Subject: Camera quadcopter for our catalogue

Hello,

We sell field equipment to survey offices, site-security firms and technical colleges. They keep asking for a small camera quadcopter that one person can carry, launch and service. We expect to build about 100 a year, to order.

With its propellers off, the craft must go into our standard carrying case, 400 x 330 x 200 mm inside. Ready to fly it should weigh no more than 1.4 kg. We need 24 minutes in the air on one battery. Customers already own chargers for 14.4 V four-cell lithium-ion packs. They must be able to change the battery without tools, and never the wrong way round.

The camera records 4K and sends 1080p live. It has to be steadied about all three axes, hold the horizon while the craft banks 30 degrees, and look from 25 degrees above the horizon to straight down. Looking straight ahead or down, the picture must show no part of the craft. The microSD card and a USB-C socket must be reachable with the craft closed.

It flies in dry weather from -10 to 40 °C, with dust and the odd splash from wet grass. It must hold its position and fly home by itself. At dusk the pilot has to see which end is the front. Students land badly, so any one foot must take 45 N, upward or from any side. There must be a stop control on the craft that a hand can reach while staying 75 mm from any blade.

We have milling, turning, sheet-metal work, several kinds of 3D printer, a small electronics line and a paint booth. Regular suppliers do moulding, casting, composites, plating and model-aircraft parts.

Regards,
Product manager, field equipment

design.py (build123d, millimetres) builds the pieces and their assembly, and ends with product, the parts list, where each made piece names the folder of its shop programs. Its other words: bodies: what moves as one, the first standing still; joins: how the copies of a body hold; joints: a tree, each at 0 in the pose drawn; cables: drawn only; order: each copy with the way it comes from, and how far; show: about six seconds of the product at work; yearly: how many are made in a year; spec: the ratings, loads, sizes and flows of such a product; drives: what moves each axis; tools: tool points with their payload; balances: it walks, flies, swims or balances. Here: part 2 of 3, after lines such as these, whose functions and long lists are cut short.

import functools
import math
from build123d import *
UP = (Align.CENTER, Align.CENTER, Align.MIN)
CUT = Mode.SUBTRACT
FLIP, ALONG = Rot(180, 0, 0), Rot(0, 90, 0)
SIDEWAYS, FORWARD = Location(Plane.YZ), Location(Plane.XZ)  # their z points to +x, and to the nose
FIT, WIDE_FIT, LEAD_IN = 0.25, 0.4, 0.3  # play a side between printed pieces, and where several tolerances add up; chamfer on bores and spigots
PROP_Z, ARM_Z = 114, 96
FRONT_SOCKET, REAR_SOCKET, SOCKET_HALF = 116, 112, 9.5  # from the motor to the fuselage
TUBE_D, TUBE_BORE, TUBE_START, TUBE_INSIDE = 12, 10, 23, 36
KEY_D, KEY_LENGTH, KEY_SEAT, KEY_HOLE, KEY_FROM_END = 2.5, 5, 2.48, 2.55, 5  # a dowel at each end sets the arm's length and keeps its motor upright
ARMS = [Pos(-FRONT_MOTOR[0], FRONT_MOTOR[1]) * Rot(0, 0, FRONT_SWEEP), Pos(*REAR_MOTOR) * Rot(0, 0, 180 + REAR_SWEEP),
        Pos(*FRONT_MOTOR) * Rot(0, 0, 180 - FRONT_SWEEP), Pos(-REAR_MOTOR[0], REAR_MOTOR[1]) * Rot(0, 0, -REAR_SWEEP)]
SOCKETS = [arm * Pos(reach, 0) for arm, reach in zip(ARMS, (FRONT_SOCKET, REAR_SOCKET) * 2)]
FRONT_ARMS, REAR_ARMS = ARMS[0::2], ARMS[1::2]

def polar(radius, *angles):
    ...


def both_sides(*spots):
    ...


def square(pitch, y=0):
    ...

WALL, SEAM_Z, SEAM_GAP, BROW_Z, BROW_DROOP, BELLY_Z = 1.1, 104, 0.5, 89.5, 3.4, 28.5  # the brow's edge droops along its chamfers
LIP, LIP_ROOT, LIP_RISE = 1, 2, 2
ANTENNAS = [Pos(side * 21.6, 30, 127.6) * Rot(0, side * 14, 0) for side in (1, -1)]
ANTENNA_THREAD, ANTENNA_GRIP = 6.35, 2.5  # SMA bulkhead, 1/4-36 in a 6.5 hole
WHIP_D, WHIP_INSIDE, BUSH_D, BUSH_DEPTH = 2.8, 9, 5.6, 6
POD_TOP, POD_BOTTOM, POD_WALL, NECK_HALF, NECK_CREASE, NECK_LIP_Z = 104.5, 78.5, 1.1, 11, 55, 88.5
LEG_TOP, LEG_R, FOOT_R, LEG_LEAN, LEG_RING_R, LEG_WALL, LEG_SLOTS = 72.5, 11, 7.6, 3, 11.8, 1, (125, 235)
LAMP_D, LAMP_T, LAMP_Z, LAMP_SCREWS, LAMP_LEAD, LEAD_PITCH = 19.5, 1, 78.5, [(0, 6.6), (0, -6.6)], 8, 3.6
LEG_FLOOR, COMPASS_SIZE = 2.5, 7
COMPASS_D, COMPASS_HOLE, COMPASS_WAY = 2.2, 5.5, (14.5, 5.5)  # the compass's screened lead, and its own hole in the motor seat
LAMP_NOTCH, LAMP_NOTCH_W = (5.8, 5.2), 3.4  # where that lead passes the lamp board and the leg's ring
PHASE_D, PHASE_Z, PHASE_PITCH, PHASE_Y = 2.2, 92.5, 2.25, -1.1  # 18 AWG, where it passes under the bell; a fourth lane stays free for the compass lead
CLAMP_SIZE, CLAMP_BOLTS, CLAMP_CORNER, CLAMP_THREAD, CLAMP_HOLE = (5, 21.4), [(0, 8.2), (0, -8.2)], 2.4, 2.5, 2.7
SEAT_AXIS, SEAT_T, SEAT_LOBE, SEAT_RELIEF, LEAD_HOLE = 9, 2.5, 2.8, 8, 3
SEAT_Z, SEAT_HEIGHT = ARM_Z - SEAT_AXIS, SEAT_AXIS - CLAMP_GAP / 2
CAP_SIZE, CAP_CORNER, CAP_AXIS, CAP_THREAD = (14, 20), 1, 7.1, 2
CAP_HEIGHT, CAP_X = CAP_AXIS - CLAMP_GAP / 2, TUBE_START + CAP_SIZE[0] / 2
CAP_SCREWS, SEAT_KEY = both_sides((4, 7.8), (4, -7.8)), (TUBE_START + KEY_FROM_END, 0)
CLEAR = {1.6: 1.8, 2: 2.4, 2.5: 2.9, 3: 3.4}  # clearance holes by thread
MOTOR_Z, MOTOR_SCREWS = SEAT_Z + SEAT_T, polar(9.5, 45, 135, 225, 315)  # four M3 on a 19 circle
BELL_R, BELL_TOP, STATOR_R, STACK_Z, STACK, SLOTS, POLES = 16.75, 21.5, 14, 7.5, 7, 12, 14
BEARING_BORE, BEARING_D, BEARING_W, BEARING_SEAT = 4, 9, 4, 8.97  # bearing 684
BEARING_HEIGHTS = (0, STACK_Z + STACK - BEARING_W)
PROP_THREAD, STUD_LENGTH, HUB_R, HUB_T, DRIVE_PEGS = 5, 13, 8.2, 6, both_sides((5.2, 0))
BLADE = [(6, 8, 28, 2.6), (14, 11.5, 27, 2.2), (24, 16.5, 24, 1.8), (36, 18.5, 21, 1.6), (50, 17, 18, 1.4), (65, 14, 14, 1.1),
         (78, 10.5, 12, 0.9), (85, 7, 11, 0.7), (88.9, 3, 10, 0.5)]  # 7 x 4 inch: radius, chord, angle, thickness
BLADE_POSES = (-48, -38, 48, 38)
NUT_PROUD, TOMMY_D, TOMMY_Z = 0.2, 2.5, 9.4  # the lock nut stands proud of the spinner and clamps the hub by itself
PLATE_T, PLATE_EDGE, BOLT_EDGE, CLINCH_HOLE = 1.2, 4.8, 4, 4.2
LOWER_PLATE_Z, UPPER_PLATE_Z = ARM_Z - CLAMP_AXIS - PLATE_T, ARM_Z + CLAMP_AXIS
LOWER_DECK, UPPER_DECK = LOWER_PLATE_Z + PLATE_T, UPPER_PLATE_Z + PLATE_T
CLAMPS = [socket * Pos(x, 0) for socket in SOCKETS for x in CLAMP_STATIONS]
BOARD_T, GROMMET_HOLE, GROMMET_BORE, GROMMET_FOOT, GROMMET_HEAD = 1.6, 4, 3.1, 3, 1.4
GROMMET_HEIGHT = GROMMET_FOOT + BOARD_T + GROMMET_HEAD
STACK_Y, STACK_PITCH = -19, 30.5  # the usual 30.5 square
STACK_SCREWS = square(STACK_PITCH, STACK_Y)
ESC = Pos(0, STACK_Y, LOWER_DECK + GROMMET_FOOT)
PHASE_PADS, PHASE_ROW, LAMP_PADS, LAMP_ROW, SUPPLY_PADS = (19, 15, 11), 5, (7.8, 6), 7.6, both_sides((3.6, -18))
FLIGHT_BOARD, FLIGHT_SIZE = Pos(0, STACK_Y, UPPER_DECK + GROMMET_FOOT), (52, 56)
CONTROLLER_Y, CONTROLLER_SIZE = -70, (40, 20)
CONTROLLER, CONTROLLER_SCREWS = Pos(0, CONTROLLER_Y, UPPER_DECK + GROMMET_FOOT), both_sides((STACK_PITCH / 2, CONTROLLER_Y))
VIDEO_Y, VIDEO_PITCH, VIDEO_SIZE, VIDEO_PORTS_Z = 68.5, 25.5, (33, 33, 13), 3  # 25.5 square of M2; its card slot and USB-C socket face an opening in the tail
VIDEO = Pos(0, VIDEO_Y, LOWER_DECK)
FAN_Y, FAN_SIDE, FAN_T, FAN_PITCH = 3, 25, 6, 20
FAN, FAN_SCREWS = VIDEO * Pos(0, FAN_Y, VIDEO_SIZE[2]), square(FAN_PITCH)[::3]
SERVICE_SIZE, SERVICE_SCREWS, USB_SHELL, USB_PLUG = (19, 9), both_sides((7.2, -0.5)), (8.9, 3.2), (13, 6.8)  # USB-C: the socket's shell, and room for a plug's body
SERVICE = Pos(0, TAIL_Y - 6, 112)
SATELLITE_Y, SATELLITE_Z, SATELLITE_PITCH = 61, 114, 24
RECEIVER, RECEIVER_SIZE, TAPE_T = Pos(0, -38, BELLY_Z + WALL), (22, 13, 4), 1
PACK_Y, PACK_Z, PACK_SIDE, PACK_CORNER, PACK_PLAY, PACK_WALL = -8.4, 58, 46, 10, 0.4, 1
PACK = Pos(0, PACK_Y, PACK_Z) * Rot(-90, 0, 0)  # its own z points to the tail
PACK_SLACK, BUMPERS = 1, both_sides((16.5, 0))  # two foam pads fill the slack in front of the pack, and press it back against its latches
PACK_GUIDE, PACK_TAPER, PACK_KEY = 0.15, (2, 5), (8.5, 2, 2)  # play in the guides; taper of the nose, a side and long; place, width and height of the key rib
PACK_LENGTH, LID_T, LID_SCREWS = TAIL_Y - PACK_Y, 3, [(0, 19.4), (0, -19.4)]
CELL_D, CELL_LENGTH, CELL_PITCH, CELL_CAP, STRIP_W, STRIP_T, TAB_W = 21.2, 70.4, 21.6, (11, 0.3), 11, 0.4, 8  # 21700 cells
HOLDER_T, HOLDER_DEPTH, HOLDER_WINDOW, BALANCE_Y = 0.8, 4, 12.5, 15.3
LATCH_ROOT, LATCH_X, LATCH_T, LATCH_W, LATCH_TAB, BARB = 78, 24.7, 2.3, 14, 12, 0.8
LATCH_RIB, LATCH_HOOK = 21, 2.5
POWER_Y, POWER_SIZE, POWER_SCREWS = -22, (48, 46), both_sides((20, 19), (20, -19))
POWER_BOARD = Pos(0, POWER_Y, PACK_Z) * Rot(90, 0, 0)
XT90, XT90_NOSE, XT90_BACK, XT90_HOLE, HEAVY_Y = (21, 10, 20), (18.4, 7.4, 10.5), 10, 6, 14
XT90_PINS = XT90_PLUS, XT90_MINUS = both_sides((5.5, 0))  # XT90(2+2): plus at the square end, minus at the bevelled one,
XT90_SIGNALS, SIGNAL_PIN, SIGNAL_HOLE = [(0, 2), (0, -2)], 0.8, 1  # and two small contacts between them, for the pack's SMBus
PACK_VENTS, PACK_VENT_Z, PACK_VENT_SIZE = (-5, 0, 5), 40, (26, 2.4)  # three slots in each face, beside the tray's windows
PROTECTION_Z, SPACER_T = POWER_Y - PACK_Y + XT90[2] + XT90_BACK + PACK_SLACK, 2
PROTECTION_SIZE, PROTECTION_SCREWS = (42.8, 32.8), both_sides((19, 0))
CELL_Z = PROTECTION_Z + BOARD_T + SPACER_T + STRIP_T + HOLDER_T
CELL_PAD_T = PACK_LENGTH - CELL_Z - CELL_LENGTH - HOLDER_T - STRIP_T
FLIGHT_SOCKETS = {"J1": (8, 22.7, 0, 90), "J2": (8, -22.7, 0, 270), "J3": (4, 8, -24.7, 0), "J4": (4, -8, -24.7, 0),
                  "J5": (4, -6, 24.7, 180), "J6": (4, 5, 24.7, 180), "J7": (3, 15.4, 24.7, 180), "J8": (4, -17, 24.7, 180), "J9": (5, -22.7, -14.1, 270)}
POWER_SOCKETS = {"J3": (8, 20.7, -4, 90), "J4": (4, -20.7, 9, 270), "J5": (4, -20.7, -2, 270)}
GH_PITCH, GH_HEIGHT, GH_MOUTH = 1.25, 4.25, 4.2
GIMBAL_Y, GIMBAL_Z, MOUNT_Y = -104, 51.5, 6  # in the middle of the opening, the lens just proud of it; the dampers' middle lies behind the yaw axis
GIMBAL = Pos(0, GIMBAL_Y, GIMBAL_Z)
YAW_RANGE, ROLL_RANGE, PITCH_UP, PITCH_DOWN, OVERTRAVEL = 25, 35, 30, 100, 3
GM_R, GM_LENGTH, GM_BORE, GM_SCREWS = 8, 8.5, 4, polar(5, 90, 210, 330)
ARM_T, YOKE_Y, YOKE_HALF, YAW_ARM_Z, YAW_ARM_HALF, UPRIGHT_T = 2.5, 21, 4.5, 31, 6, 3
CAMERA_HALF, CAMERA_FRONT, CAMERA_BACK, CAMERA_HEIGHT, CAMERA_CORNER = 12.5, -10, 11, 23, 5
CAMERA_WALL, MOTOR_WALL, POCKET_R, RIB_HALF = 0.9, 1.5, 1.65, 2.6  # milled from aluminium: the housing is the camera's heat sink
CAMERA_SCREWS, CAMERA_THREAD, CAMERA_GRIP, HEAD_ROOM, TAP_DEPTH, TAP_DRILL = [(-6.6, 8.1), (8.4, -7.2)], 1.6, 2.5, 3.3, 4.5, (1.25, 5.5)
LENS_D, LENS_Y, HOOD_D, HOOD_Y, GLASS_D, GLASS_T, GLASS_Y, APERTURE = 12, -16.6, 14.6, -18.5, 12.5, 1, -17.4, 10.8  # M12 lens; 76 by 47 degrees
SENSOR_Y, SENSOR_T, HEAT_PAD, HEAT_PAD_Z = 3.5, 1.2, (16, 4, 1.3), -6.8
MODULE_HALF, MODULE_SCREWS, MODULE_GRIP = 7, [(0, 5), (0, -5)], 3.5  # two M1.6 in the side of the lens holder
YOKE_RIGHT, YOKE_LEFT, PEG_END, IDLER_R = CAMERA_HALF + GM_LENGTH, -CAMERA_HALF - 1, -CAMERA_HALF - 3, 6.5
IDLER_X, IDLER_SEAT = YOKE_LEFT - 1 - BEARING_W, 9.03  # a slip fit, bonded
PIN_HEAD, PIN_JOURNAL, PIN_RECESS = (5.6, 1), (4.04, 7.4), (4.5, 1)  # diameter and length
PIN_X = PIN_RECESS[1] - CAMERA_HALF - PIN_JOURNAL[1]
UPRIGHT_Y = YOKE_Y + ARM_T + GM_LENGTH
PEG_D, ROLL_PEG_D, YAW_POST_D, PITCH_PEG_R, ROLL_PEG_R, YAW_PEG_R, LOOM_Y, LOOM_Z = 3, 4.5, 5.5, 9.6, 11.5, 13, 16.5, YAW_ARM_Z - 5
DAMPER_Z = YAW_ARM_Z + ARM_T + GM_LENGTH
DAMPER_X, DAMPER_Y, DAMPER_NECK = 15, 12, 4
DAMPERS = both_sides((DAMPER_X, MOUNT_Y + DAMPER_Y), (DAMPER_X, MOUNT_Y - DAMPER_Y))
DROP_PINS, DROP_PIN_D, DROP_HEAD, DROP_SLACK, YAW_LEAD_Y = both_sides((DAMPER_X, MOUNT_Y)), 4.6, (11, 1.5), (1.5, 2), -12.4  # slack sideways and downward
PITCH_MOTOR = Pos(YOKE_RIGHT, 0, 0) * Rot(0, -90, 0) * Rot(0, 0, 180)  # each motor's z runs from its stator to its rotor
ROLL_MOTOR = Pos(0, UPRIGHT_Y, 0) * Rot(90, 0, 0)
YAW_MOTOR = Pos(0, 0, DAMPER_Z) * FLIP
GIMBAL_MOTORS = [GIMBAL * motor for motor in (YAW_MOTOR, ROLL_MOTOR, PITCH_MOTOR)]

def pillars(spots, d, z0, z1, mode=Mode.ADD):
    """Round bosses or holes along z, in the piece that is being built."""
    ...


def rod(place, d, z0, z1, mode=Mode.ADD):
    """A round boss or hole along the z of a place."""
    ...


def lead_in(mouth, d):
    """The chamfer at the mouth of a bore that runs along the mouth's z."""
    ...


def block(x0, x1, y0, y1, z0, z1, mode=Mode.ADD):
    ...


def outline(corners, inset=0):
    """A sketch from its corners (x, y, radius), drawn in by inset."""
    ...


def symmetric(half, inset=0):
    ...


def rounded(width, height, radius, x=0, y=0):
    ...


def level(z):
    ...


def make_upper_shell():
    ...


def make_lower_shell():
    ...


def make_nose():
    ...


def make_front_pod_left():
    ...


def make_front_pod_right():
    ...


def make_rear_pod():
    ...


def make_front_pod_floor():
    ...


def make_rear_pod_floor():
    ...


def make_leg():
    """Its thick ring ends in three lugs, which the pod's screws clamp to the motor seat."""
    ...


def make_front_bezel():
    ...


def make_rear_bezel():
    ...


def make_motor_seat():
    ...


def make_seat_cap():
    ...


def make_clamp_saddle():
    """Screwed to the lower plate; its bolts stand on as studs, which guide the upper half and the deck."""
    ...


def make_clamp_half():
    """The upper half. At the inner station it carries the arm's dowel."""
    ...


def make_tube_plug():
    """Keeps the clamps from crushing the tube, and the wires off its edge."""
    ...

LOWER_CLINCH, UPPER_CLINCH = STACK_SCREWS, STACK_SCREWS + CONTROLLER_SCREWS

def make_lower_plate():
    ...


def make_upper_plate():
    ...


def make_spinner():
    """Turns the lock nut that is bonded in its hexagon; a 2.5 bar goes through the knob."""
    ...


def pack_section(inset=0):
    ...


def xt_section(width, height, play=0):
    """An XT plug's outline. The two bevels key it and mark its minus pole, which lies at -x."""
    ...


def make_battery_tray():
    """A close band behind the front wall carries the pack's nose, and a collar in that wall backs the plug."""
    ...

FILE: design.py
def make_battery_case():
    half, flank, catch, tip = PACK_SIDE / 2, LATCH_X + LATCH_T, PACK_LENGTH - WALL - 0.05, PACK_LENGTH + LATCH_TAB
    latch = [(half - 0.5, LATCH_ROOT - LATCH_RIB), (half + 0.2, LATCH_ROOT - LATCH_RIB), (flank, LATCH_ROOT - 3), (flank, catch - 4), (flank + FIT + BARB, catch - 0.6),
             (flank + FIT + BARB, catch), (flank, catch), (flank, tip - 2), (flank + LATCH_HOOK, tip - 2, 0.6), (flank + LATCH_HOOK, tip, 0.8), (LATCH_X, tip, 0.6),
             (LATCH_X, LATCH_ROOT, 0.8), (half - 0.5, LATCH_ROOT)]
    (narrower, taper), (key_x, key_w, key_h), sleeve_end = PACK_TAPER, PACK_KEY, PROTECTION_Z - FIT
    with BuildPart() as case:
        loft([pack_section(narrower), level(taper) * pack_section(), level(PACK_LENGTH) * pack_section()], ruled=True)
        loft([level(WALL) * pack_section(PACK_WALL + narrower - 0.4), level(taper + 0.2) * pack_section(PACK_WALL), level(PACK_LENGTH) * pack_section(PACK_WALL)], ruled=True, mode=CUT)
        extrude(xt_section(*XT90[:2], 1.6), sleeve_end)  # sleeve for the XT90 pair, which it doesn't touch
        extrude(xt_section(*XT90[:2], 0.6), sleeve_end, mode=CUT)
        block(key_x - key_w / 2, key_x + key_w / 2, PACK_WALL - half - 0.1, -half - key_h, taper + 1, PACK_LENGTH)  # the mouth refuses the pack any other way up
        for x, y in square(CELL_PITCH):  # the front holder stops on these ribs
            block(x - 0.6, x + 0.6, math.copysign(17, y), math.copysign(half - 0.5, y), taper + 1, CELL_Z - HOLDER_T)
        for x, y in LID_SCREWS:  # each boss is a full-width lug on the wall
            pillars([(x, y)], 5.4, PACK_LENGTH - 11, PACK_LENGTH)
            block(x - 2.7, x + 2.7, y, math.copysign(half - 0.5, y), PACK_LENGTH - 11, PACK_LENGTH)
        pillars(LID_SCREWS, 1.8, PACK_LENGTH - 9.5, PACK_LENGTH, CUT)
        for turn in (0, 180):
            extrude(Rot(0, 0, turn) * FORWARD * outline(latch), LATCH_W / 2, both=True)
        for turn in (0, 90):
            with BuildSketch(Plane(Rot(0, 0, turn) * FORWARD)):
                with Locations(*[(x, PACK_VENT_Z) for x in PACK_VENTS]):
                    SlotOverall(*PACK_VENT_SIZE, rotation=90)
            extrude(amount=half, both=True, mode=CUT)
    return case.part


def make_battery_lid():
    with BuildPart() as lid:
        extrude(pack_section(), LID_T)
        fillet(lid.faces().sort_by(Axis.Z)[-1].edges(), 1.2)
        extrude(pack_section(PACK_WALL + FIT), -2)
        extrude(pack_section(PACK_WALL + FIT + LIP), -2, mode=CUT)
        for x, y in LID_SCREWS:
            block(x - 3.1, x + 3.1, 0.8 * y, 1.2 * y, -2, 0, CUT)
        for y in (-12, -4, 4, 12):
            extrude(level(LID_T) * rounded(34, 6, 2.9, 0, y), -1.8, mode=CUT)
        for x, y in both_sides((21, 0)):  # a pinched latch lies on its ear before it is overbent
            extrude(rounded(2, 8, 0.8, x, y), LATCH_TAB - 2)
        pillars(LID_SCREWS, 2.5, 0, LID_T, CUT)
        pillars(LID_SCREWS, 4.6, WALL, LID_T, CUT)
    return lid.part


def make_rear_holder():
    """Cradles the four cells apart, and its floor keeps the strips off their rims. The cells stand on z = 0."""
    half = PACK_SIDE / 2
    with BuildPart() as holder:
        pillars([(0, 0)], 16, 0, HOLDER_DEPTH)
        for x, y in square(2 * half):
            block(math.copysign(15.5, x), x, math.copysign(15.5, y), y, 0, HOLDER_DEPTH)
        for side in (1, -1):
            block(side * 13.6, side * half, -5, 5, 0, HOLDER_DEPTH)
        pillars(square(CELL_PITCH), CELL_D + 0.1, 0, HOLDER_DEPTH, CUT)
        extrude(pack_section(), -HOLDER_T)
        extrude(pack_section(PACK_WALL + PACK_GUIDE), HOLDER_DEPTH, both=True, mode=Mode.INTERSECT)
        pillars(square(CELL_PITCH), HOLDER_WINDOW, -HOLDER_T, 0, CUT)
        for x, y in LID_SCREWS:  # it passes the lid's bosses, and the balance leads pass it
            extrude(rounded(6, 12, 2.9, x, y + math.copysign(3, y)), -HOLDER_T, mode=CUT)
            extrude(rounded(2, 4, 0.9, x, math.copysign(BALANCE_Y + 1, y)), -HOLDER_T, mode=CUT)
    return holder.part


def make_front_holder():
    """The same with two posts for the protection board, and a rib that takes the plug's push."""
    seat = PROTECTION_Z + BOARD_T - CELL_Z
    with BuildPart() as holder:
        add(make_rear_holder())
        pillars(PROTECTION_SCREWS, 4.8, seat, -HOLDER_T)
        block(-1.5, 1.5, -12, 12, seat, -HOLDER_T)
        pillars(PROTECTION_SCREWS, 1.8, seat, seat + 6, CUT)
    return holder.part


# ---------------------------------------------------------------- gimbal

def peg_angle(d, radius, half_width, travel):
    """How far from an arm's middle a peg stands that meets the arm's edge just past that travel."""
    return math.degrees(math.asin((half_width + d / 2) / radius)) + travel + OVERTRAVEL


def motor_holes(face, z0, z1):
    rod(face, GM_BORE + 0.5, z0, z1, CUT)
    for spot in GM_SCREWS:
        rod(face * Pos(*spot), CLEAR[1.6], z0, z1, CUT)


def make_damper_plate():
    x, y = DAMPER_X + PLATE_EDGE, DAMPER_Y + PLATE_EDGE
    swing = YAW_RANGE + OVERTRAVEL
    with BuildPart() as plate:
        extrude(symmetric([(x, MOUNT_Y - y, 4), (x, MOUNT_Y + y, 4)]), ARM_T)
        for u, v in DROP_PINS:
            with BuildSketch():
                SlotCenterPoint((2 * u, v), (u, v), DROP_PIN_D + 2 * DROP_SLACK[0])
            extrude(amount=ARM_T, mode=CUT)
        for u, v in DAMPERS:  # thinned to the dampers' grooves
            extrude(level(PLATE_T) * rounded(14, 14, 4.9, u + math.copysign(2, u), v + math.copysign(2, v)), ARM_T, mode=CUT)
        with BuildSketch():
            SlotArc(CenterArc((0, 0), YAW_PEG_R, 90 - swing, 2 * swing, mode=Mode.PRIVATE), PEG_D + 0.8)
        extrude(amount=ARM_T, mode=CUT)
        motor_holes(FLIP, -ARM_T, 0)
        pillars(DAMPERS, DAMPER_NECK, 0, PLATE_T, CUT)
    return plate.part


def make_drop_pin():
    """Hangs from the upper plate, clear of the damper plate, and catches it before a damper can pull out."""
    length = UPPER_PLATE_Z - GIMBAL_Z - DAMPER_Z + DROP_SLACK[1]
    with BuildPart() as pin:
        pillars([(0, 0)], DROP_PIN_D, -length, 0)
        pillars([(0, 0)], DROP_HEAD[0], -length - DROP_HEAD[1], -length)
        pillars([(0, 0)], 1.8, -6.5, 0, CUT)
    return pin.part


def make_yaw_arm():
    back, top = UPRIGHT_Y + UPRIGHT_T, YAW_ARM_Z + ARM_T
    with BuildPart() as arm:
        extrude(Plane.YZ * outline([(back, 0), (back, top, 6), (0, top), (0, YAW_ARM_Z), (UPRIGHT_Y, YAW_ARM_Z, 3), (UPRIGHT_Y, 0)]), YAW_ARM_HALF, both=True)
        for x in (-YAW_ARM_HALF, YAW_ARM_HALF - 1.2):  # side ribs, with the looms between them
            extrude(Plane.YZ.offset(x) * outline([(back - 1, 14), (back - 1, YAW_ARM_Z - 2), (UPRIGHT_Y - 2, top - 1), (8, top - 1), (8, YAW_ARM_Z), (UPRIGHT_Y - 3, YAW_ARM_Z - 4, 4), (UPRIGHT_Y, 14)]), 1.2)
        pillars([(0, 0)], 2 * GM_R, YAW_ARM_Z, top)
        rod(ROLL_MOTOR, 2 * GM_R, -UPRIGHT_T, 0)
        pillars([(0, YAW_PEG_R)], YAW_POST_D, top, DAMPER_Z - 0.8)
        pillars([(0, YAW_PEG_R)], PEG_D, top, DAMPER_Z + ARM_T)
        motor_holes(YAW_MOTOR, GM_LENGTH, GM_LENGTH + ARM_T)
        motor_holes(ROLL_MOTOR, -UPRIGHT_T, 0)
        extrude(Plane.XZ.offset(-back) * rounded(5, GM_BORE + 0.4, 1.4, 0, LOOM_Z), UPRIGHT_T + 1, mode=CUT)
    return arm.part


def make_roll_yoke():
    back, right, left = YOKE_Y + ARM_T, YOKE_RIGHT + ARM_T, YOKE_LEFT - ARM_T
    idler = Pos(IDLER_X, 0, 0) * ALONG
    stop = peg_angle(ROLL_PEG_D, ROLL_PEG_R, YAW_ARM_HALF, ROLL_RANGE)
    with BuildPart() as boss:  # bevelled, to swing clear of the rim
        rod(PITCH_MOTOR, 2 * GM_R, -ARM_T, 0)
        chamfer(boss.faces().sort_by(Axis.X)[-1].edges(), 1.2)
    with BuildPart() as yoke:
        extrude(outline([(right, 0), (right, back, 8), (left, back, 4), (left, 0), (YOKE_LEFT, 0), (YOKE_LEFT, YOKE_Y, 1.5), (YOKE_RIGHT, YOKE_Y, 5.5), (YOKE_RIGHT, 0)]), YOKE_HALF, both=True)
        chamfer(yoke.edges().filter_by(Axis.Y).group_by(Axis.X)[-1], 1.2)
        add(boss.part)
        rod(ROLL_MOTOR, 2 * GM_R, GM_LENGTH, GM_LENGTH + ARM_T)
        rod(idler, 2 * IDLER_R, 0, YOKE_LEFT - IDLER_X)
        for spot in polar(ROLL_PEG_R, 90 - stop, 90 + stop):
            rod(ROLL_MOTOR * Pos(*spot), ROLL_PEG_D, -2, GM_LENGTH + 1)
        motor_holes(PITCH_MOTOR, -ARM_T, 0)
        with BuildSketch(Plane(PITCH_MOTOR).offset(-MOTOR_WALL)):  # and these screws' heads are sunk
            for x, y in GM_SCREWS:
                SlotCenterPoint((1.4 * x, 1.4 * y), (x, y), HEAD_ROOM + FIT)
        extrude(amount=-ARM_T, mode=CUT)
        motor_holes(ROLL_MOTOR, GM_LENGTH, GM_LENGTH + ARM_T)
        rod(idler, IDLER_SEAT, 0, BEARING_W, CUT)  # bearing 684
        lead_in(idler, IDLER_SEAT)
        rod(idler, BEARING_D - 1.4, 0, 6, CUT)
    return yoke.part


def camera_section():
    return rounded(CAMERA_BACK - CAMERA_FRONT, CAMERA_HEIGHT, CAMERA_CORNER, (CAMERA_BACK + CAMERA_FRONT) / 2)


def camera_pockets():
    """Seen along the pitch axis: the room for the module, and the two parts of it that lie beside the idler half's rib.
    Two corners stay solid for the screws; the rear one is the land for the heat pad."""
    front, back, top, corner = CAMERA_FRONT + CAMERA_WALL, CAMERA_BACK - CAMERA_WALL, CAMERA_HEIGHT / 2 - CAMERA_WALL, CAMERA_CORNER - CAMERA_WALL
    boss_y, boss_z = CAMERA_SCREWS[0][0] + 2.5, CAMERA_SCREWS[0][1] - 2.5
    land_y, land_z = SENSOR_Y + SENSOR_T + HEAT_PAD[2], HEAT_PAD_Z + HEAT_PAD[1] / 2 + 0.2
    ahead = [(front, boss_z, POCKET_R), (front, -top, corner)]
    behind = [(land_y, -top, POCKET_R), (land_y, land_z, 0.2), (back, land_z, POCKET_R), (back, top, corner)]
    return (outline([*ahead, *behind, (boss_y, top, POCKET_R), (boss_y, boss_z, 2.5)]), outline([*ahead, (-RIB_HALF, -top, POCKET_R), (-RIB_HALF, boss_z, POCKET_R)]),
            outline([*behind, (RIB_HALF, top, POCKET_R), (RIB_HALF, -top, POCKET_R)]))


def make_camera_motor_half():
    with BuildPart() as half:
        extrude(Plane.YZ * camera_section(), CAMERA_HALF)
        extrude(Plane.YZ * camera_pockets()[0], CAMERA_HALF - MOTOR_WALL, mode=CUT)
        rod(FORWARD, LENS_D + 2 * FIT, 0, -CAMERA_FRONT, CUT)
        motor_holes(PITCH_MOTOR, GM_LENGTH, GM_LENGTH + MOTOR_WALL)
        for spot in CAMERA_SCREWS:
            rod(SIDEWAYS * Pos(*spot), CAMERA_THREAD, 0, TAP_DEPTH, CUT)  # M1.6
            rod(SIDEWAYS * Pos(*spot), TAP_DRILL[0], 0, TAP_DRILL[1], CUT)
    return half.part


def pitch_pegs():
    return polar(PITCH_PEG_R, peg_angle(PEG_D, PITCH_PEG_R, YOKE_HALF, PITCH_UP), -peg_angle(PEG_D, PITCH_PEG_R, YOKE_HALF, PITCH_DOWN))


def make_camera_idler_half():
    """The module's metal lens holder is screwed to the rib between its two deep pockets."""
    room, *pockets = camera_pockets()
    with BuildPart() as half:
        extrude(Plane.YZ * camera_section(), -CAMERA_HALF)
        extrude(Plane.YZ * room, -MODULE_HALF, mode=CUT)
        for pocket in pockets:
            extrude(Plane.YZ * pocket, CAMERA_WALL - CAMERA_HALF, mode=CUT)
        rod(FORWARD, LENS_D + 2 * FIT, 0, -CAMERA_FRONT, CUT)
        for spot in pitch_pegs():
            rod(SIDEWAYS * Pos(*spot), PEG_D, PEG_END, -CAMERA_HALF)
        rod(SIDEWAYS, PIN_RECESS[0], -CAMERA_HALF, PIN_RECESS[1] - CAMERA_HALF, CUT)
        rod(SIDEWAYS, CAMERA_THREAD, -CAMERA_HALF, -MODULE_HALF, CUT)  # M1.6
        for points, face, grip in ((MODULE_SCREWS, -MODULE_HALF, MODULE_GRIP), (CAMERA_SCREWS, 0, CAMERA_GRIP)):
            for spot in points:
                rod(SIDEWAYS * Pos(*spot), CLEAR[CAMERA_THREAD], face - grip, face, CUT)
                rod(SIDEWAYS * Pos(*spot), HEAD_ROOM, -CAMERA_HALF, face - grip, CUT)
    return half.part


def make_lens_hood():
    """Bonded on the lens barrel, up to its shoulder; it holds the window square to the lens."""
    with BuildPart() as hood:
        pillars([(0, 0)], HOOD_D, FIT - CAMERA_FRONT, -HOOD_Y)
        pillars([(0, 0)], APERTURE, -LENS_Y, -GLASS_Y, CUT)
        pillars([(0, 0)], LENS_D + 2 * FIT, 0, -LENS_Y, CUT)
        pillars([(0, 0)], GLASS_D + 2 * FIT, -GLASS_Y, -HOOD_Y, CUT)
    return hood.part


def make_idler_pin():
    """It finds its centre in the bearing, and is then screwed tight to the camera's wall."""
    with BuildPart() as pin:
        pillars([(0, 0)], PIN_HEAD[0], -PIN_HEAD[1], 0)
        pillars([(0, 0)], PIN_JOURNAL[0], 0, PIN_JOURNAL[1])
        chamfer(pin.faces().sort_by(Axis.Z)[-1].edges(), LEAD_IN)
        pillars([(0, 0)], CLEAR[1.6], -PIN_HEAD[1], PIN_JOURNAL[1], CUT)
    return pin.part


# ---------------------------------------------------------------- circuit boards

def board(size, holes, d, corner=3):
    with BuildPart() as card:
        extrude(rounded(*size, corner), BOARD_T)
        pillars(holes, d, 0, BOARD_T, CUT)
    return card.part


def make_flight_board():
    return board(FLIGHT_SIZE, square(STACK_PITCH), GROMMET_HOLE)


def make_power_board():
    with BuildPart() as card:
        add(board(POWER_SIZE, POWER_SCREWS, 2.2))
        pillars(XT90_PINS, XT90_HOLE, 0, BOARD_T, CUT)  # XT90(2+2)
        pillars(XT90_SIGNALS, SIGNAL_HOLE, 0, BOARD_T, CUT)
        pillars([(x, HEAVY_Y) for x, _ in SUPPLY_PADS], 3, 0, BOARD_T, CUT)
    return card.part


def make_lamp_board():
    """It lies face down, so that its notch for the compass lead is mirrored."""
    x, y = LAMP_NOTCH
    with BuildPart() as card:
        with BuildSketch():
            Circle(LAMP_D / 2)
            SlotCenterPoint((2 * x, -2 * y), (x, -y), LAMP_NOTCH_W, mode=CUT)
        extrude(amount=LAMP_T)
        pillars(LAMP_SCREWS, 2.5, 0, LAMP_T, CUT)
    return card.part


# ---------------------------------------------------------------- bought units

def tube(socket):
    length = socket + TUBE_INSIDE - TUBE_START
    with BuildPart() as carbon:
        pillars([(0, 0)], TUBE_D, 0, length)
        chamfer(carbon.edges().filter_by(GeomType.CIRCLE), LEAD_IN)
        pillars([(0, 0)], TUBE_BORE, 0, length, CUT)
        for z in (KEY_FROM_END, length - KEY_FROM_END):  # drilled in one jig, where the tube carries no bending
            rod(Pos(0, 0, z) * ALONG, KEY_HOLE, -TUBE_D, TUBE_D, CUT)
    return carbon.part


def make_front_tube():
    return tube(FRONT_SOCKET)


def make_rear_tube():
    return tube(REAR_SOCKET)


def make_motor_stator():
    top = STACK_Z + STACK
    with BuildPart() as stator:
        with BuildSketch():
            for angle in (45, 135):
                SlotOverall(25, 6, rotation=angle)
        extrude(amount=3)
        pillars([(0, 0)], 11.5, 0, top)
        with BuildSketch(level(STACK_Z)):
            Circle(STATOR_R)
            Circle(STATOR_R - 1, mode=CUT)
            with PolarLocations(STATOR_R, SLOTS, 180 / SLOTS):
                Rectangle(4, 1.4, mode=CUT)
            with PolarLocations(10, SLOTS):
                Rectangle(7, 2)
            Circle(7.2)
        extrude(amount=STACK)
        pillars([(0, 0)], BEARING_D - 1, 0, top, CUT)
        for z in BEARING_HEIGHTS:
            pillars([(0, 0)], BEARING_SEAT, z, z + BEARING_W, CUT)
        pillars(MOTOR_SCREWS, 3, 0, 3, CUT)
    return stator.part


def make_motor_winding():
    with BuildPart() as coil:
        extrude(Plane.YZ.offset(7.6) * rounded(3.9, STACK + 3.2, 1.8, 0, STACK_Z + STACK / 2), 5)
        block(7, 13, -1, 1, STACK_Z, STACK_Z + STACK, CUT)
    with BuildPart() as winding:
        with PolarLocations(0, SLOTS):
            add(coil.part)
        pillars([(0, 0)], 18, STACK_Z - 1.4, STACK_Z - 0.4)
        pillars([(0, 0)], 16, STACK_Z - 1.4, STACK_Z - 0.4, CUT)
        block(10.5, 12.5, PHASE_Y - 3.4, PHASE_Y + 3.4, PHASE_Z - MOTOR_Z - PHASE_D / 2, STACK_Z - 1)  # the three phases leave here
    return winding.part


def make_motor_bell():
    top = STACK_Z + STACK
    with BuildPart() as bell:
        with BuildSketch(Plane.XZ):
            with BuildLine():
                Polyline((8, BELL_TOP - 0.9), (7.5, BELL_TOP), (0, BELL_TOP), (0, top), (2.8, top), (2.8, top + 2.5), (5, top + 4.3), (13, top + 2.4), (BELL_R - 0.8, top + 1),
                         (BELL_R - 0.8, STACK_Z - 1), (BELL_R, STACK_Z - 1), (BELL_R, top + 2.3))
                ThreePointArc((BELL_R, top + 2.3), (13, top + 4.5), (8, BELL_TOP - 0.9))
            make_face()
        revolve(axis=Axis.Z)
        with BuildSketch(level(top + 2)):  # cooling windows
            with PolarLocations(11.6, 6, 30):
                SlotOverall(7, 3.6, rotation=90)
        extrude(amount=6, mode=CUT)
        with Locations((0, 0, STACK_Z - 0.5)):
            with PolarLocations(STATOR_R + 1.2, POLES):
                Box(1.8, 5, STACK + 1, align=UP)
        pillars([(0, 0)], BEARING_BORE, 0, top)
        pillars([(0, 0)], 3.2, -0.65, 0)  # groove for the E-clip
        pillars([(0, 0)], BEARING_BORE, -1.8, -0.65)
        pillars([(0, 0)], PROP_THREAD, BELL_TOP, BELL_TOP + STUD_LENGTH)
        pillars(DRIVE_PEGS, 2, BELL_TOP, BELL_TOP + 2)
    return bell.part


def blade_section(chord, thickness, hand):
    with BuildSketch() as foil:
        with BuildLine():
            top = Spline((hand * chord / 2, 0), (hand * chord * 0.2, thickness * 0.7), (-hand * chord * 0.15, thickness * 0.6), (-hand * chord / 2, 0))
            Spline(top @ 1, (0, -thickness * 0.22), (hand * chord * 0.3, -thickness * 0.3), top @ 0)
        make_face()
    return foil.sketch


def propeller(hand):
    """hand: 1 turns anticlockwise from above, -1 clockwise."""
    with BuildPart() as blade:
        loft([Pos(r, 0, HUB_T / 2) * Rot(hand * angle, 0, 0) * SIDEWAYS * blade_section(chord, thick, hand) for r, chord, angle, thick in BLADE])
    with BuildPart() as prop:
        pillars([(0, 0)], 2 * HUB_R, 0, HUB_T)
        with PolarLocations(0, 2):
            add(blade.part)
        pillars([(0, 0)], PROP_THREAD + 0.1, 0, HUB_T, CUT)
        pillars(DRIVE_PEGS, 2.1, 0, 2.5, CUT)
    return prop.part


def make_propeller_ccw():
    return propeller(1)


def make_propeller_cw():
    return propeller(-1)

def make_gimbal_stator():
    with BuildPart() as stator:
        pillars([(0, 0)], 2 * GM_R, 0, 2.8)
        pillars([(0, 0)], 12.6, 2.8, 5.4)
        pillars([(0, 0)], 5.7, 0, 5.4, CUT)
        pillars(GM_SCREWS, 1.6, 0, 3.2, CUT)
    return stator.part


def make_gimbal_rotor():
    with BuildPart() as rotor:
        pillars([(0, 0)], 2 * GM_R, 3, GM_LENGTH)
        pillars([(0, 0)], 12.9, 3, 5.5, CUT)
        pillars([(0, 0)], 5.6, 0.3, 5.5)
        pillars([(0, 0)], GM_BORE, 0, GM_LENGTH, CUT)
        pillars(GM_SCREWS, 1.6, 5.5, GM_LENGTH, CUT)
    return rotor.part


def make_camera_module():
    with BuildPart() as module:
        block(-8.5, 8.5, -9.6, 9.6, -SENSOR_Y - SENSOR_T, -SENSOR_Y)
        block(-MODULE_HALF, MODULE_HALF, -MODULE_HALF, MODULE_HALF, -SENSOR_Y, 3)
        for y0, y1 in ((-0.8, 9.2), (-4.3, -1.1)):  # the micro-coaxial plug, 10 x 2.8 x 1, and the inertial sensor's
            block(-7.8, -5, y0, y1, -SENSOR_Y - SENSOR_T - 1, -SENSOR_Y)
        for _, y in MODULE_SCREWS:
            rod(Pos(-MODULE_HALF, y) * ALONG, 1.6, 0, 3.2, CUT)
        pillars([(0, 0)], LENS_D, 3, -LENS_Y)
        pillars([(0, 0)], 9, -LENS_Y - 1.2, -LENS_Y, CUT)
        with Locations((0, 0, -LENS_Y - 5.2)):
            Sphere(5)
    return module.part


def make_front_window():
    """Flat glass that moves with the lens, so that the camera looks squarely through it in every pose."""
    with BuildPart() as glass:
        pillars([(0, 0)], GLASS_D, 0, GLASS_T)
    return glass.part


def make_damper():
    gap = UPPER_PLATE_Z - GIMBAL_Z - DAMPER_Z - PLATE_T
    neck = DAMPER_NECK / 2
    with BuildPart() as damper:
        with BuildSketch(Plane.XZ):
            with BuildLine():
                Polyline((3, 0), (neck, 0), (neck, -PLATE_T), (2.8, -PLATE_T), (neck, -PLATE_T - 1.5), (0, -PLATE_T - 1.5), (0, gap + PLATE_T + 1.5),
                         (neck, gap + PLATE_T + 1.5), (2.8, gap + PLATE_T), (neck, gap + PLATE_T), (neck, gap), (3, gap))
                ThreePointArc((3, gap), (4.4, gap / 2), (3, 0))
            make_face()
        revolve(axis=Axis.Z)
    return damper.part


def make_grommet():
    with BuildPart() as grommet:
        pillars([(0, 0)], 5.6, 0, GROMMET_FOOT)
        pillars([(0, 0)], GROMMET_HOLE, 0, GROMMET_HEIGHT)
        pillars([(0, 0)], 5, GROMMET_FOOT + BOARD_T, GROMMET_HEIGHT)
        pillars([(0, 0)], GROMMET_BORE, 0, GROMMET_HEIGHT, CUT)
    return grommet.part


def seat_grommet(hole, bore):
    with BuildPart() as grommet:
        pillars([(0, 0)], hole + 1.2, -0.6, SEAT_T + 0.6)
        pillars([(0, 0)], hole + 1.2, 0, SEAT_T, CUT)
        pillars([(0, 0)], hole, 0, SEAT_T)
        pillars([(0, 0)], bore, -0.6, SEAT_T + 0.6, CUT)
    return grommet.part


def make_lead_grommet():
    return seat_grommet(LEAD_HOLE, 2)


def make_compass_grommet():
    return seat_grommet(COMPASS_HOLE, 4.5)


def make_speed_controller():
    with BuildPart() as esc:
        add(board((42, 42), square(STACK_PITCH), GROMMET_HOLE))
        with Locations((0, -12.5, -1), (0, 12.5, -1)):  # 24 transistors, half of them on each face
            with GridLocations(7, 4.4, 3, 2):
                Box(5.6, 3.3, BOARD_T + 2, align=UP)
        pillars(both_sides(*[(x, side * PHASE_ROW) for x in PHASE_PADS for side in (1, -1)]), 3, BOARD_T, BOARD_T + 1.2)
        pillars(both_sides(*[(x, side * LAMP_ROW) for x in LAMP_PADS for side in (1, -1)]), 1.4, BOARD_T, BOARD_T + 1.2)
        pillars(SUPPLY_PADS, 4.6, -1.2, 0)
        block(-3, 3, -6.5, 6.5, BOARD_T, BOARD_T + GH_HEIGHT)
    return esc.part


def make_gimbal_controller():
    width, depth = CONTROLLER_SIZE
    with BuildPart() as unit:
        add(board(CONTROLLER_SIZE, both_sides((STACK_PITCH / 2, 0)), GROMMET_HOLE))
        with Locations((0, 2.5 - depth / 2, BOARD_T)):
            with GridLocations(6, 0, 4, 1):
                Box(5.4, 5, 3.5, align=UP)
        for side in (1, -1):  # sockets for commands and for power
            block(side * width / 2, side * (width / 2 - 5), 3.6, 8.4, BOARD_T, BOARD_T + GH_HEIGHT)
        with Locations((0, 0, BOARD_T)):
            with GridLocations(7, 0, 3, 1):
                Box(5, 5, 1, align=UP)
    return unit.part


def make_video_transmitter():
    width, depth, height = VIDEO_SIZE
    back = Plane.XZ.offset(-depth / 2)
    with BuildPart() as unit:
        extrude(rounded(width, depth, 2), height)
        with Locations((0, FAN_Y + 3, height - 5)):  # the fins are open to the tail only
            with GridLocations(2.9, 0, 6, 1):
                Box(2.2, depth - 4, 5, align=UP, mode=CUT)
        for x, wide, high in ((-10, 7.5, 4), (0, 10, 1.4), (10, 7.5, 4)):  # power, camera, overlay data
            block(x - wide / 2, x + wide / 2, -depth / 2 - 1.5, -depth / 2, 6.5 - high / 2, 6.5 + high / 2)
        pillars(both_sides((13.5, -13.5)), 3, height, height + 2)
        block(-5, -1, -16, -13, height, height + 3)  # the fan's socket
        extrude(back * rounded(8.4, 2.6, 1.2, -6.5, VIDEO_PORTS_Z), 6.5, mode=CUT)  # USB-C
        extrude(back * rounded(11.4, 1.2, 0.2, 5.5, VIDEO_PORTS_Z), 15, mode=CUT)  # microSD
        pillars(square(VIDEO_PITCH), 2, 0, 4.5, CUT)
        pillars([(x, y + FAN_Y) for x, y in FAN_SCREWS], 2, height - 5, height, CUT)
    return unit.part


def make_fan():
    with BuildPart() as fan:
        extrude(rounded(FAN_SIDE, FAN_SIDE, 2), FAN_T)
        pillars([(0, 0)], FAN_SIDE - 1.6, 0, FAN_T, CUT)
        pillars([(0, 0)], 11, 0, FAN_T - 0.4)
        for turn in (45, 135):
            with Locations(Rot(0, 0, turn)):
                Box(FAN_SIDE, 1.2, 0.8, align=UP)
        with Locations((0, 0, FAN_T / 2 + 0.3)):
            with PolarLocations(8, 7):
                Box(6, 4.6, 0.6, rotation=(40, 0, 0))
        pillars(square(FAN_PITCH), CLEAR[2], 0, FAN_T, CUT)
    return fan.part


def make_service_port():
    face = Plane.XZ.offset(-SERVICE_SIZE[1] / 2)
    with BuildPart() as unit:
        add(board(SERVICE_SIZE, SERVICE_SCREWS, 2.5, 1))
        extrude(face * rounded(*USB_SHELL, 1.3, 0, BOARD_T + USB_SHELL[1] / 2), 7.3)  # USB-C
        extrude(face * rounded(8.4, 2.6, 1.2, 0, BOARD_T + USB_SHELL[1] / 2), 6.5, mode=CUT)
        block(-4.1, 4.1, -SERVICE_SIZE[1] / 2, 0, -GH_HEIGHT, 0)
    return unit.part


def make_compass():
    with BuildPart() as unit:
        extrude(rounded(COMPASS_SIZE, COMPASS_SIZE, 1), 1)
        block(-3, 0, -1.5, 1.5, 1, 2)
        block(0.8, 3.2, -2.6, 2.6, 1, 4)
    return unit.part


def make_satellite_receiver():
    with BuildPart() as unit:
        add(board((30, 30), square(SATELLITE_PITCH), 2.5))
        extrude(level(BOARD_T) * rounded(18, 18, 2), 4)
        block(-6, 6, -5, 8, -2.4, 0)
        block(-6.6, 1.6, -15, -10, -GH_HEIGHT, 0)
    return unit.part


def make_control_receiver():
    with BuildPart() as unit:
        extrude(rounded(*RECEIVER_SIZE[:2], 1), RECEIVER_SIZE[2])
        pillars(both_sides((8, 0)), 2.4, RECEIVER_SIZE[2], RECEIVER_SIZE[2] + 1.5)
    return unit.part


def pad(width, depth, thickness):
    with BuildPart() as foam:
        extrude(rounded(width, depth, 1), thickness)
    return foam.part


def make_receiver_tape():
    return pad(*RECEIVER_SIZE[:2], TAPE_T)


def make_compass_tape():
    return pad(COMPASS_SIZE, COMPASS_SIZE, TAPE_T)


def make_heat_pad():
    return pad(*HEAT_PAD)  # sold 1.5 thick, and drawn as the housing squeezes it


def make_cell_pad():
    return pad(38, 28, CELL_PAD_T)  # sold 4 thick, and drawn as the lid squeezes it, by a third


def make_pack_bumper():
    return pad(5, 24, PACK_SLACK)  # sold 1.5 thick, and drawn as the pack squeezes it


def make_video_antenna():
    with BuildPart() as antenna:
        pillars([(0, 0)], 18, 27, 45.5)
        fillet(antenna.edges().filter_by(GeomType.CIRCLE), 2.2)
        pillars([(0, 0)], 5.8, 0, 27)
        pillars([(0, 0)], 8, 0, 1.4)
        pillars([(0, 0)], ANTENNA_THREAD, -7, 0)
    return antenna.part


def make_whip_antenna():
    with BuildPart() as whip:
        pillars([(0, 0)], 4.2, 43, 58.5)
        fillet(whip.faces().sort_by(Axis.Z)[-1].edges(), 1.8)
        chamfer(whip.faces().sort_by(Axis.Z)[0].edges(), 0.6)
        pillars([(0, 0)], WHIP_D, -WHIP_INSIDE, 43)
    return whip.part


def make_whip_bush():
    with BuildPart() as bush:
        pillars([(0, 0)], BUSH_D + 0.5, -BUSH_DEPTH, 0)
        pillars([(0, 0)], 8, -BUSH_DEPTH - 1.2, -BUSH_DEPTH)
        pillars([(0, 0)], WHIP_D - 0.3, -BUSH_DEPTH - 1.2, 0, CUT)
    return bush.part


def make_arming_switch():
    with BuildPart() as switch:
        pillars([(0, 0)], 10.5, 0, 1.5)
        pillars([(0, 0)], 6, 1.5, 3)
        pillars([(0, 0)], 8, -7, 0)
        pillars([(0, 0)], 6.8, -11, -7)
    return switch.part


def gh_socket(ways):
    """A JST GH side-entry socket with its plug latched in."""
    half = (GH_PITCH * ways + 3.25) / 2
    with BuildPart() as socket:
        block(-half, half, -2.45, 1.6, 0, GH_HEIGHT)
        block(1 - half, half - 1, -GH_MOUTH, -2.45, 0.6, GH_HEIGHT - 0.6)
    return socket.part


def make_socket_3_way():
    return gh_socket(3)


def make_socket_4_way():
    return gh_socket(4)


def make_socket_5_way():
    return gh_socket(5)


def make_socket_8_way():
    return gh_socket(8)


def make_battery_plug():
    width, height, length = XT90
    with BuildPart() as plug:
        extrude(xt_section(width, height), length)
        extrude(level(length) * xt_section(*XT90_NOSE[:2], 0.25), -XT90_NOSE[2] - 0.2, mode=CUT)
        pillars(XT90_PINS, 4.5, 0, length - 1)
        pillars(XT90_PINS, XT90_HOLE - 0.2, -BOARD_T - 1, 0)
        pillars(XT90_SIGNALS, SIGNAL_PIN, -BOARD_T - 1, length - 4)  # shorter than the poles, so that they meet last
    return plug.part


def make_battery_socket():
    with BuildPart() as socket:
        extrude(xt_section(*XT90[:2]), -XT90_BACK)
        extrude(level(-XT90_BACK) * xt_section(*XT90_NOSE[:2]), -XT90_NOSE[2])
        pillars(XT90_PINS, 4.5, -XT90_BACK - XT90_NOSE[2], -XT90_BACK, CUT)
        pillars(XT90_SIGNALS, SIGNAL_PIN, -XT90_BACK - XT90_NOSE[2], -XT90_BACK, CUT)
    return socket.part


def make_protection_board():
    with BuildPart() as unit:
        add(board(PROTECTION_SIZE, PROTECTION_SCREWS, 2.5, 4))
        for x, y in square(CELL_PITCH)[1:]:  # plated slots: the tabs come through and are soldered on the open side
            extrude(rounded(STRIP_T + 0.2, TAB_W + 0.4, 0, x + math.copysign((STRIP_W - STRIP_T) / 2, x), y), BOARD_T, mode=CUT)
        with Locations((0, 0, -1)):
            with GridLocations(7, 22, 4, 2):
                Box(5, 6, 1, align=UP)
    return unit.part


def make_cell():
    """Its positive cap is at the top."""
    with BuildPart() as cell:
        pillars([(0, 0)], CELL_D, 0, CELL_LENGTH - CELL_CAP[1])
        fillet(cell.edges().filter_by(GeomType.CIRCLE), 0.6)
        pillars([(0, 0)], CELL_CAP[0], 0, CELL_LENGTH)
    return cell.part


def make_pole_ring():
    return sleeve(CELL_D - 1.2, CELL_CAP[0] + 0.5, CELL_LENGTH - CELL_CAP[1], CELL_LENGTH)


def cell_strip(poles, tab):
    """Only its dimples reach through the holder to the poles."""
    with BuildPart() as strip:
        block(poles[0] - STRIP_W / 2, poles[-1] + STRIP_W / 2, -STRIP_W / 2, STRIP_W / 2, 0, STRIP_T)
        pillars([(x, 0) for x in poles], 8, -HOLDER_T, 0)
        pillars([(x, 0) for x in poles], 8 - 2 * STRIP_T, STRIP_T - HOLDER_T, STRIP_T, CUT)
        if tab:  # bent up through the protection board
            block(poles[-1] - TAB_W / 2, poles[-1] + TAB_W / 2, STRIP_W / 2 - STRIP_T, STRIP_W / 2, 0, STRIP_T + SPACER_T + BOARD_T + 1)
    return strip.part


def make_rear_link():
    return cell_strip((-CELL_PITCH / 2, CELL_PITCH / 2), False)


def make_front_link():
    return cell_strip((-CELL_PITCH / 2, CELL_PITCH / 2), True)


def make_cell_tab():
    return cell_strip((0,), True)


# ---------------------------------------------------------------- standard parts

SCREW_HEADS = {"ISO4762": {1.6: (3, 1.6, 0.1), 2: (3.8, 2, 0.15)}, "ISO7380": {2.5: (4.7, 1.4, 1.15), 3: (5.7, 1.65, 1.35)},
               "TAPPING": {2.2: (4.2, 1.83, 0.7)}}  # across, high, round of the edge


@functools.cache
def screw(standard, d, length):
    across, high, edge = SCREW_HEADS[standard][d]
    point = 0.8 * d if standard == "TAPPING" else 0.12 * d
    with BuildPart() as part:
        pillars([(0, 0)], across, 0, high)
        fillet(part.faces().sort_by(Axis.Z)[-1].edges(), edge)
        pillars([(0, 0)], d, point - length, 0)
        with Locations((0, 0, -length)):
            Cone(0.1 * d if standard == "TAPPING" else 0.38 * d, d / 2, point, align=UP)
        with BuildSketch(level(high)):
            RegularPolygon(0.36 * d, 6, major_radius=False)
        extrude(amount=-0.55 * high, mode=CUT)
    return part.part


def sleeve(outside, bore, z0, z1):
    with BuildPart() as part:
        pillars([(0, 0)], outside, z0, z1)
        pillars([(0, 0)], bore, z0, z1, CUT)
    return part.part


def hex_nut(flats, thread, height):
    with BuildPart() as nut:
        with BuildSketch():
            RegularPolygon(flats / 2, 6, major_radius=False)
            Circle(thread / 2, mode=CUT)
        extrude(amount=height)
    return nut.part


def make_lock_nut():
    with BuildPart() as nut:
        add(hex_nut(8, PROP_THREAD, 4.7))
        with Locations((0, 0, 4.7)):
            Cone(3.75, 3.2, 1.5, align=UP)
        pillars([(0, 0)], PROP_THREAD, 0, 6.2, CUT)
    return nut.part


def clinch_nut(thread):
    with BuildPart() as nut:
        pillars([(0, 0)], 6.3, 0, 1.5)
        pillars([(0, 0)], CLINCH_HOLE, -0.9, 0)
        pillars([(0, 0)], thread, -0.9, 1.5, CUT)
    return nut.part


def make_arm_key():
    with BuildPart() as dowel:
        pillars([(0, 0)], KEY_D, 0, KEY_LENGTH)
        chamfer(dowel.edges().filter_by(GeomType.CIRCLE), 0.25)
    return dowel.part


def make_bearing_inner():
    return sleeve(5.6, BEARING_BORE, 0, BEARING_W)


def make_bearing_outer():
    with BuildPart() as ring:
        add(sleeve(BEARING_D, 7.6, 0, BEARING_W))
        add(sleeve(8, 5.7, 0.3, BEARING_W - 0.3))
    return ring.part


def make_e_clip():
    with BuildPart() as clip:
        add(sleeve(7, 3.2, 0, 0.6))
        block(0, 4, -1.35, 1.35, 0, 0.6, CUT)
    return clip.part


# ---------------------------------------------------------------- where the copies lie

def spots(points, z, base=Pos(), turn=Pos()):
    return [base * Pos(x, y, z) * turn for x, y in points]


def on_arms(points, z, turn=Pos()):
    return [place for arm in ARMS for place in spots(points, z, arm, turn)]


def socket_places(base, table):
    return {name: (ways, base * Pos(x, y, BOARD_T) * Rot(0, 0, turn)) for name, (ways, x, y, turn) in table.items()}


MOTORS = on_arms([(0, 0)], MOTOR_Z)
ROTORS = [motor * Rot(0, 0, pose) for motor, pose in zip(MOTORS, BLADE_POSES)]
BEARINGS = [*[motor * Pos(0, 0, z) for motor in MOTORS for z in BEARING_HEIGHTS], GIMBAL * Pos(IDLER_X, 0, 0) * ALONG]
PLUGS = [place for arm, socket in zip(ARMS, SOCKETS) for place in (arm * Pos(TUBE_START, 0, ARM_Z) * ALONG, socket * Pos(TUBE_INSIDE, 0, ARM_Z) * Rot(0, -90, 0))]
GROMMETS = spots(STACK_SCREWS, LOWER_DECK) + spots(UPPER_CLINCH, UPPER_DECK)
FLIGHT_PLUGS, POWER_PLUGS = socket_places(FLIGHT_BOARD, FLIGHT_SOCKETS), socket_places(POWER_BOARD, POWER_SOCKETS)
BOARD_SOCKETS = [("Flight board-1", *s) for s in FLIGHT_PLUGS.values()] + [("Power board-1", *s) for s in POWER_PLUGS.values()]
LAMPS = on_arms([(0, 0)], LAMP_Z, FLIP)
SATELLITE = Pos(0, SATELLITE_Y, SATELLITE_Z)
YAW, ROLL, PITCH = GIMBAL_MOTORS
HALF_CELL = CELL_PITCH / 2
CELLS = [place * (Pos(0, 0, CELL_LENGTH) * FLIP if k in (0, 3) else Pos()) for k, place in enumerate(spots(square(CELL_PITCH), CELL_Z, PACK))]  # in series
KEYS = on_arms([SEAT_KEY], SEAT_Z) + [place * Pos(0, 0, UPPER_PLATE_Z) * FLIP for place in CLAMPS[1::2]]
COMPASS = ARMS[0] * Pos(LEG_LEAN, 0, LEG_FLOOR)  # in a front foot, far from the pack's current and the cells' steel

if __name__ == "__main__":
    front_tube, rear_tube, plug, seat, cap, clamp = make_front_tube(), make_rear_tube(), make_tube_plug(), make_motor_seat(), make_seat_cap(), make_clamp_half()
    rear_pod, front_floor, rear_floor, leg, front_bezel, rear_bezel = make_rear_pod(), make_front_pod_floor(), make_rear_pod_floor(), make_leg(), make_front_bezel(), make_rear_bezel()
    stator, winding, bell, clip, ccw, cw, spinner = make_motor_stator(), make_motor_winding(), make_motor_bell(), make_e_clip(), make_propeller_ccw(), make_propeller_cw(), make_spinner()
    inner_ring, outer_ring, small_stator, small_rotor, damper = make_bearing_inner(), make_bearing_outer(), make_gimbal_stator(), make_gimbal_rotor(), make_damper()
    antenna, whip, bush, lamp, grommet, clinch = make_video_antenna(), make_whip_antenna(), make_whip_bush(), make_lamp_board(), make_grommet(), clinch_nut(2.5)
    cell, link, tab, lead_grommet = make_cell(), make_rear_link(), make_cell_tab(), make_lead_grommet()
    saddle, key, ring, drop_pin, bumper, clamp_nut = make_clamp_saddle(), make_arm_key(), make_pole_ring(), make_drop_pin(), make_pack_bumper(), hex_nut(5, CLAMP_THREAD, 2)
    gh_3, gh_4, gh_5, gh_8 = make_socket_3_way(), make_socket_4_way(), make_socket_5_way(), make_socket_8_way()
    insert_m2, insert_m25, antenna_nut = sleeve(3, 2, -4, 0), sleeve(3.5, 2.5, -4, 0), hex_nut(8, ANTENNA_THREAD, 2)
    assembly = Compound(children=[
        Pos() * make_lower_shell(),  # Lower shell-1
        Pos() * make_upper_shell(),  # Upper shell-1
        Pos() * make_nose(),  # Nose-1
        Pos(0, 0, LOWER_PLATE_Z) * make_lower_plate(),  # Lower plate-1
        Pos(0, 0, UPPER_PLATE_Z) * make_upper_plate(),  # Upper plate-1
        *[place * Pos(0, 0, LOWER_DECK) * saddle for place in CLAMPS],  # Clamp saddle
        *[place * Pos(0, 0, UPPER_PLATE_Z) * FLIP * clamp for place in CLAMPS],  # Clamp half
        *[arm * Pos(TUBE_START, 0, ARM_Z) * ALONG * front_tube for arm in FRONT_ARMS],  # Front tube
        *[arm * Pos(TUBE_START, 0, ARM_Z) * ALONG * rear_tube for arm in REAR_ARMS],  # Rear tube
        *[place * plug for place in PLUGS],  # Tube plug
        *[place * key for place in KEYS],  # Arm key
        *[place * seat for place in on_arms([(0, 0)], SEAT_Z)],  # Motor seat
        *[place * cap for place in on_arms([(CAP_X, 0)], ARM_Z + CAP_AXIS, FLIP)],  # Seat cap
        ARMS[0] * make_front_pod_right(),  # Front pod right-1
        ARMS[2] * make_front_pod_left(),  # Front pod left-1
        *[arm * rear_pod for arm in REAR_ARMS],  # Rear pod
        *[arm * front_floor for arm in FRONT_ARMS],  # Front pod floor
        *[arm * rear_floor for arm in REAR_ARMS],  # Rear pod floor
        *[arm * leg for arm in FRONT_ARMS],  # Front leg
        *[arm * leg for arm in REAR_ARMS],  # Rear leg
        *[arm * Pos(0, 0, POD_TOP) * front_bezel for arm in FRONT_ARMS],  # Front bezel
        *[arm * Pos(0, 0, POD_TOP) * rear_bezel for arm in REAR_ARMS],  # Rear bezel
        *[place * lamp for place in LAMPS],  # Lamp board
        *[place * stator for place in MOTORS],  # Motor stator
        *[place * winding for place in MOTORS],  # Motor winding
        *[place * bell for place in ROTORS],  # Motor bell
        *[place * outer_ring for place in BEARINGS],  # Bearing outer
        *[place * inner_ring for place in BEARINGS],  # Bearing inner
        *[place * Pos(0, 0, -0.6) * clip for place in MOTORS],  # Shaft clip
        *[place * Pos(0, 0, BELL_TOP) * ccw for place in ROTORS[:2]],  # Propeller CCW
        *[place * Pos(0, 0, BELL_TOP) * cw for place in ROTORS[2:]],  # Propeller CW
        *[place * Pos(0, 0, BELL_TOP + HUB_T + NUT_PROUD) * spinner for place in ROTORS],  # Spinner
        *[place * Pos(0, 0, BELL_TOP + HUB_T) * make_lock_nut() for place in ROTORS],  # Lock nut
        GIMBAL * Pos(0, 0, DAMPER_Z) * make_damper_plate(),  # Damper plate-1
        *[place * damper for place in spots(DAMPERS, DAMPER_Z + PLATE_T, GIMBAL)],  # Damper
        *[place * drop_pin for place in spots(DROP_PINS, UPPER_PLATE_Z - GIMBAL_Z, GIMBAL)],  # Drop pin
        *[place * small_stator for place in GIMBAL_MOTORS],  # Gimbal stator
        *[place * small_rotor for place in GIMBAL_MOTORS],  # Gimbal rotor
        GIMBAL * make_yaw_arm(),  # Yaw arm-1
        GIMBAL * make_roll_yoke(),  # Roll yoke-1
        GIMBAL * make_camera_motor_half(),  # Camera motor half-1
        GIMBAL * make_camera_idler_half(),  # Camera idler half-1
        GIMBAL * FORWARD * make_camera_module(),  # Camera module-1
        GIMBAL * FORWARD * make_lens_hood(),  # Lens hood-1
        GIMBAL * FORWARD * Pos(0, 0, -GLASS_Y) * make_front_window(),  # Front window-1
        GIMBAL * FORWARD * Pos(0, HEAT_PAD_Z, -SENSOR_Y - SENSOR_T) * FLIP * make_heat_pad(),  # Heat pad-1
        GIMBAL * Pos(PIN_X, 0, 0) * ALONG * make_idler_pin(),  # Idler pin-1
        Pos() * make_battery_tray(),  # Battery tray-1
        PACK * make_battery_case(),  # Battery case-1
        PACK * Pos(0, 0, PACK_LENGTH) * make_battery_lid(),  # Battery lid-1
        *[place * cell for place in CELLS],  # Cell
        *[place * ring for place in CELLS],  # Pole ring
        PACK * Pos(0, 0, CELL_Z) * make_front_holder(),  # Front holder-1
        PACK * Pos(0, 0, CELL_Z + CELL_LENGTH) * FLIP * make_rear_holder(),  # Rear holder-1
        *[place * link for place in spots([(0, HALF_CELL), (0, -HALF_CELL)], CELL_Z + CELL_LENGTH + HOLDER_T, PACK)],  # Rear link
        PACK * Pos(HALF_CELL, 0, CELL_Z - HOLDER_T) * Rot(0, 0, 90) * FLIP * make_front_link(),  # Front link-1
        *[place * tab for place in spots([(-HALF_CELL, HALF_CELL), (-HALF_CELL, -HALF_CELL)], CELL_Z - HOLDER_T, PACK, Rot(0, 0, -90) * FLIP)],  # Cell tab
        PACK * Pos(0, 0, PROTECTION_Z) * make_protection_board(),  # Protection board-1
        PACK * Pos(0, 0, PROTECTION_Z) * make_battery_socket(),  # Battery socket-1
        *[place * bumper for place in spots(BUMPERS, -PACK_SLACK, PACK)],  # Pack bumper
        PACK * Pos(0, 0, PACK_LENGTH - CELL_PAD_T) * make_cell_pad(),  # Cell pad-1
        POWER_BOARD * make_power_board(),  # Power board-1
        POWER_BOARD * FLIP * make_battery_plug(),  # Battery plug-1
        FLIGHT_BOARD * make_flight_board(),  # Flight board-1
        *[place * gh_3 for _, ways, place in BOARD_SOCKETS if ways == 3],  # Socket 3 way
        *[place * gh_4 for _, ways, place in BOARD_SOCKETS if ways == 4],  # Socket 4 way
        *[place * gh_5 for _, ways, place in BOARD_SOCKETS if ways == 5],  # Socket 5 way
        *[place * gh_8 for _, ways, place in BOARD_SOCKETS if ways == 8],  # Socket 8 way
        ESC * make_speed_controller(),  # Speed controller-1
        CONTROLLER * make_gimbal_controller(),  # Gimbal controller-1
        VIDEO * make_video_transmitter(),  # Video transmitter-1
        FAN * make_fan(),  # Fan-1
        SERVICE * make_service_port(),  # Service port-1
        COMPASS * make_compass_tape(),  # Compass tape-1
        COMPASS * Pos(0, 0, TAPE_T) * make_compass(),  # Compass-1
        SATELLITE * make_satellite_receiver(),  # Satellite receiver-1
        RECEIVER * make_receiver_tape(),  # Receiver tape-1
        RECEIVER * Pos(0, 0, TAPE_T) * make_control_receiver(),  # Control receiver-1
        *[place * antenna for place in ANTENNAS],  # Video antenna
        *[place * Pos(0, 0, -ANTENNA_GRIP) * FLIP * antenna_nut for place in ANTENNAS],  # Antenna nut
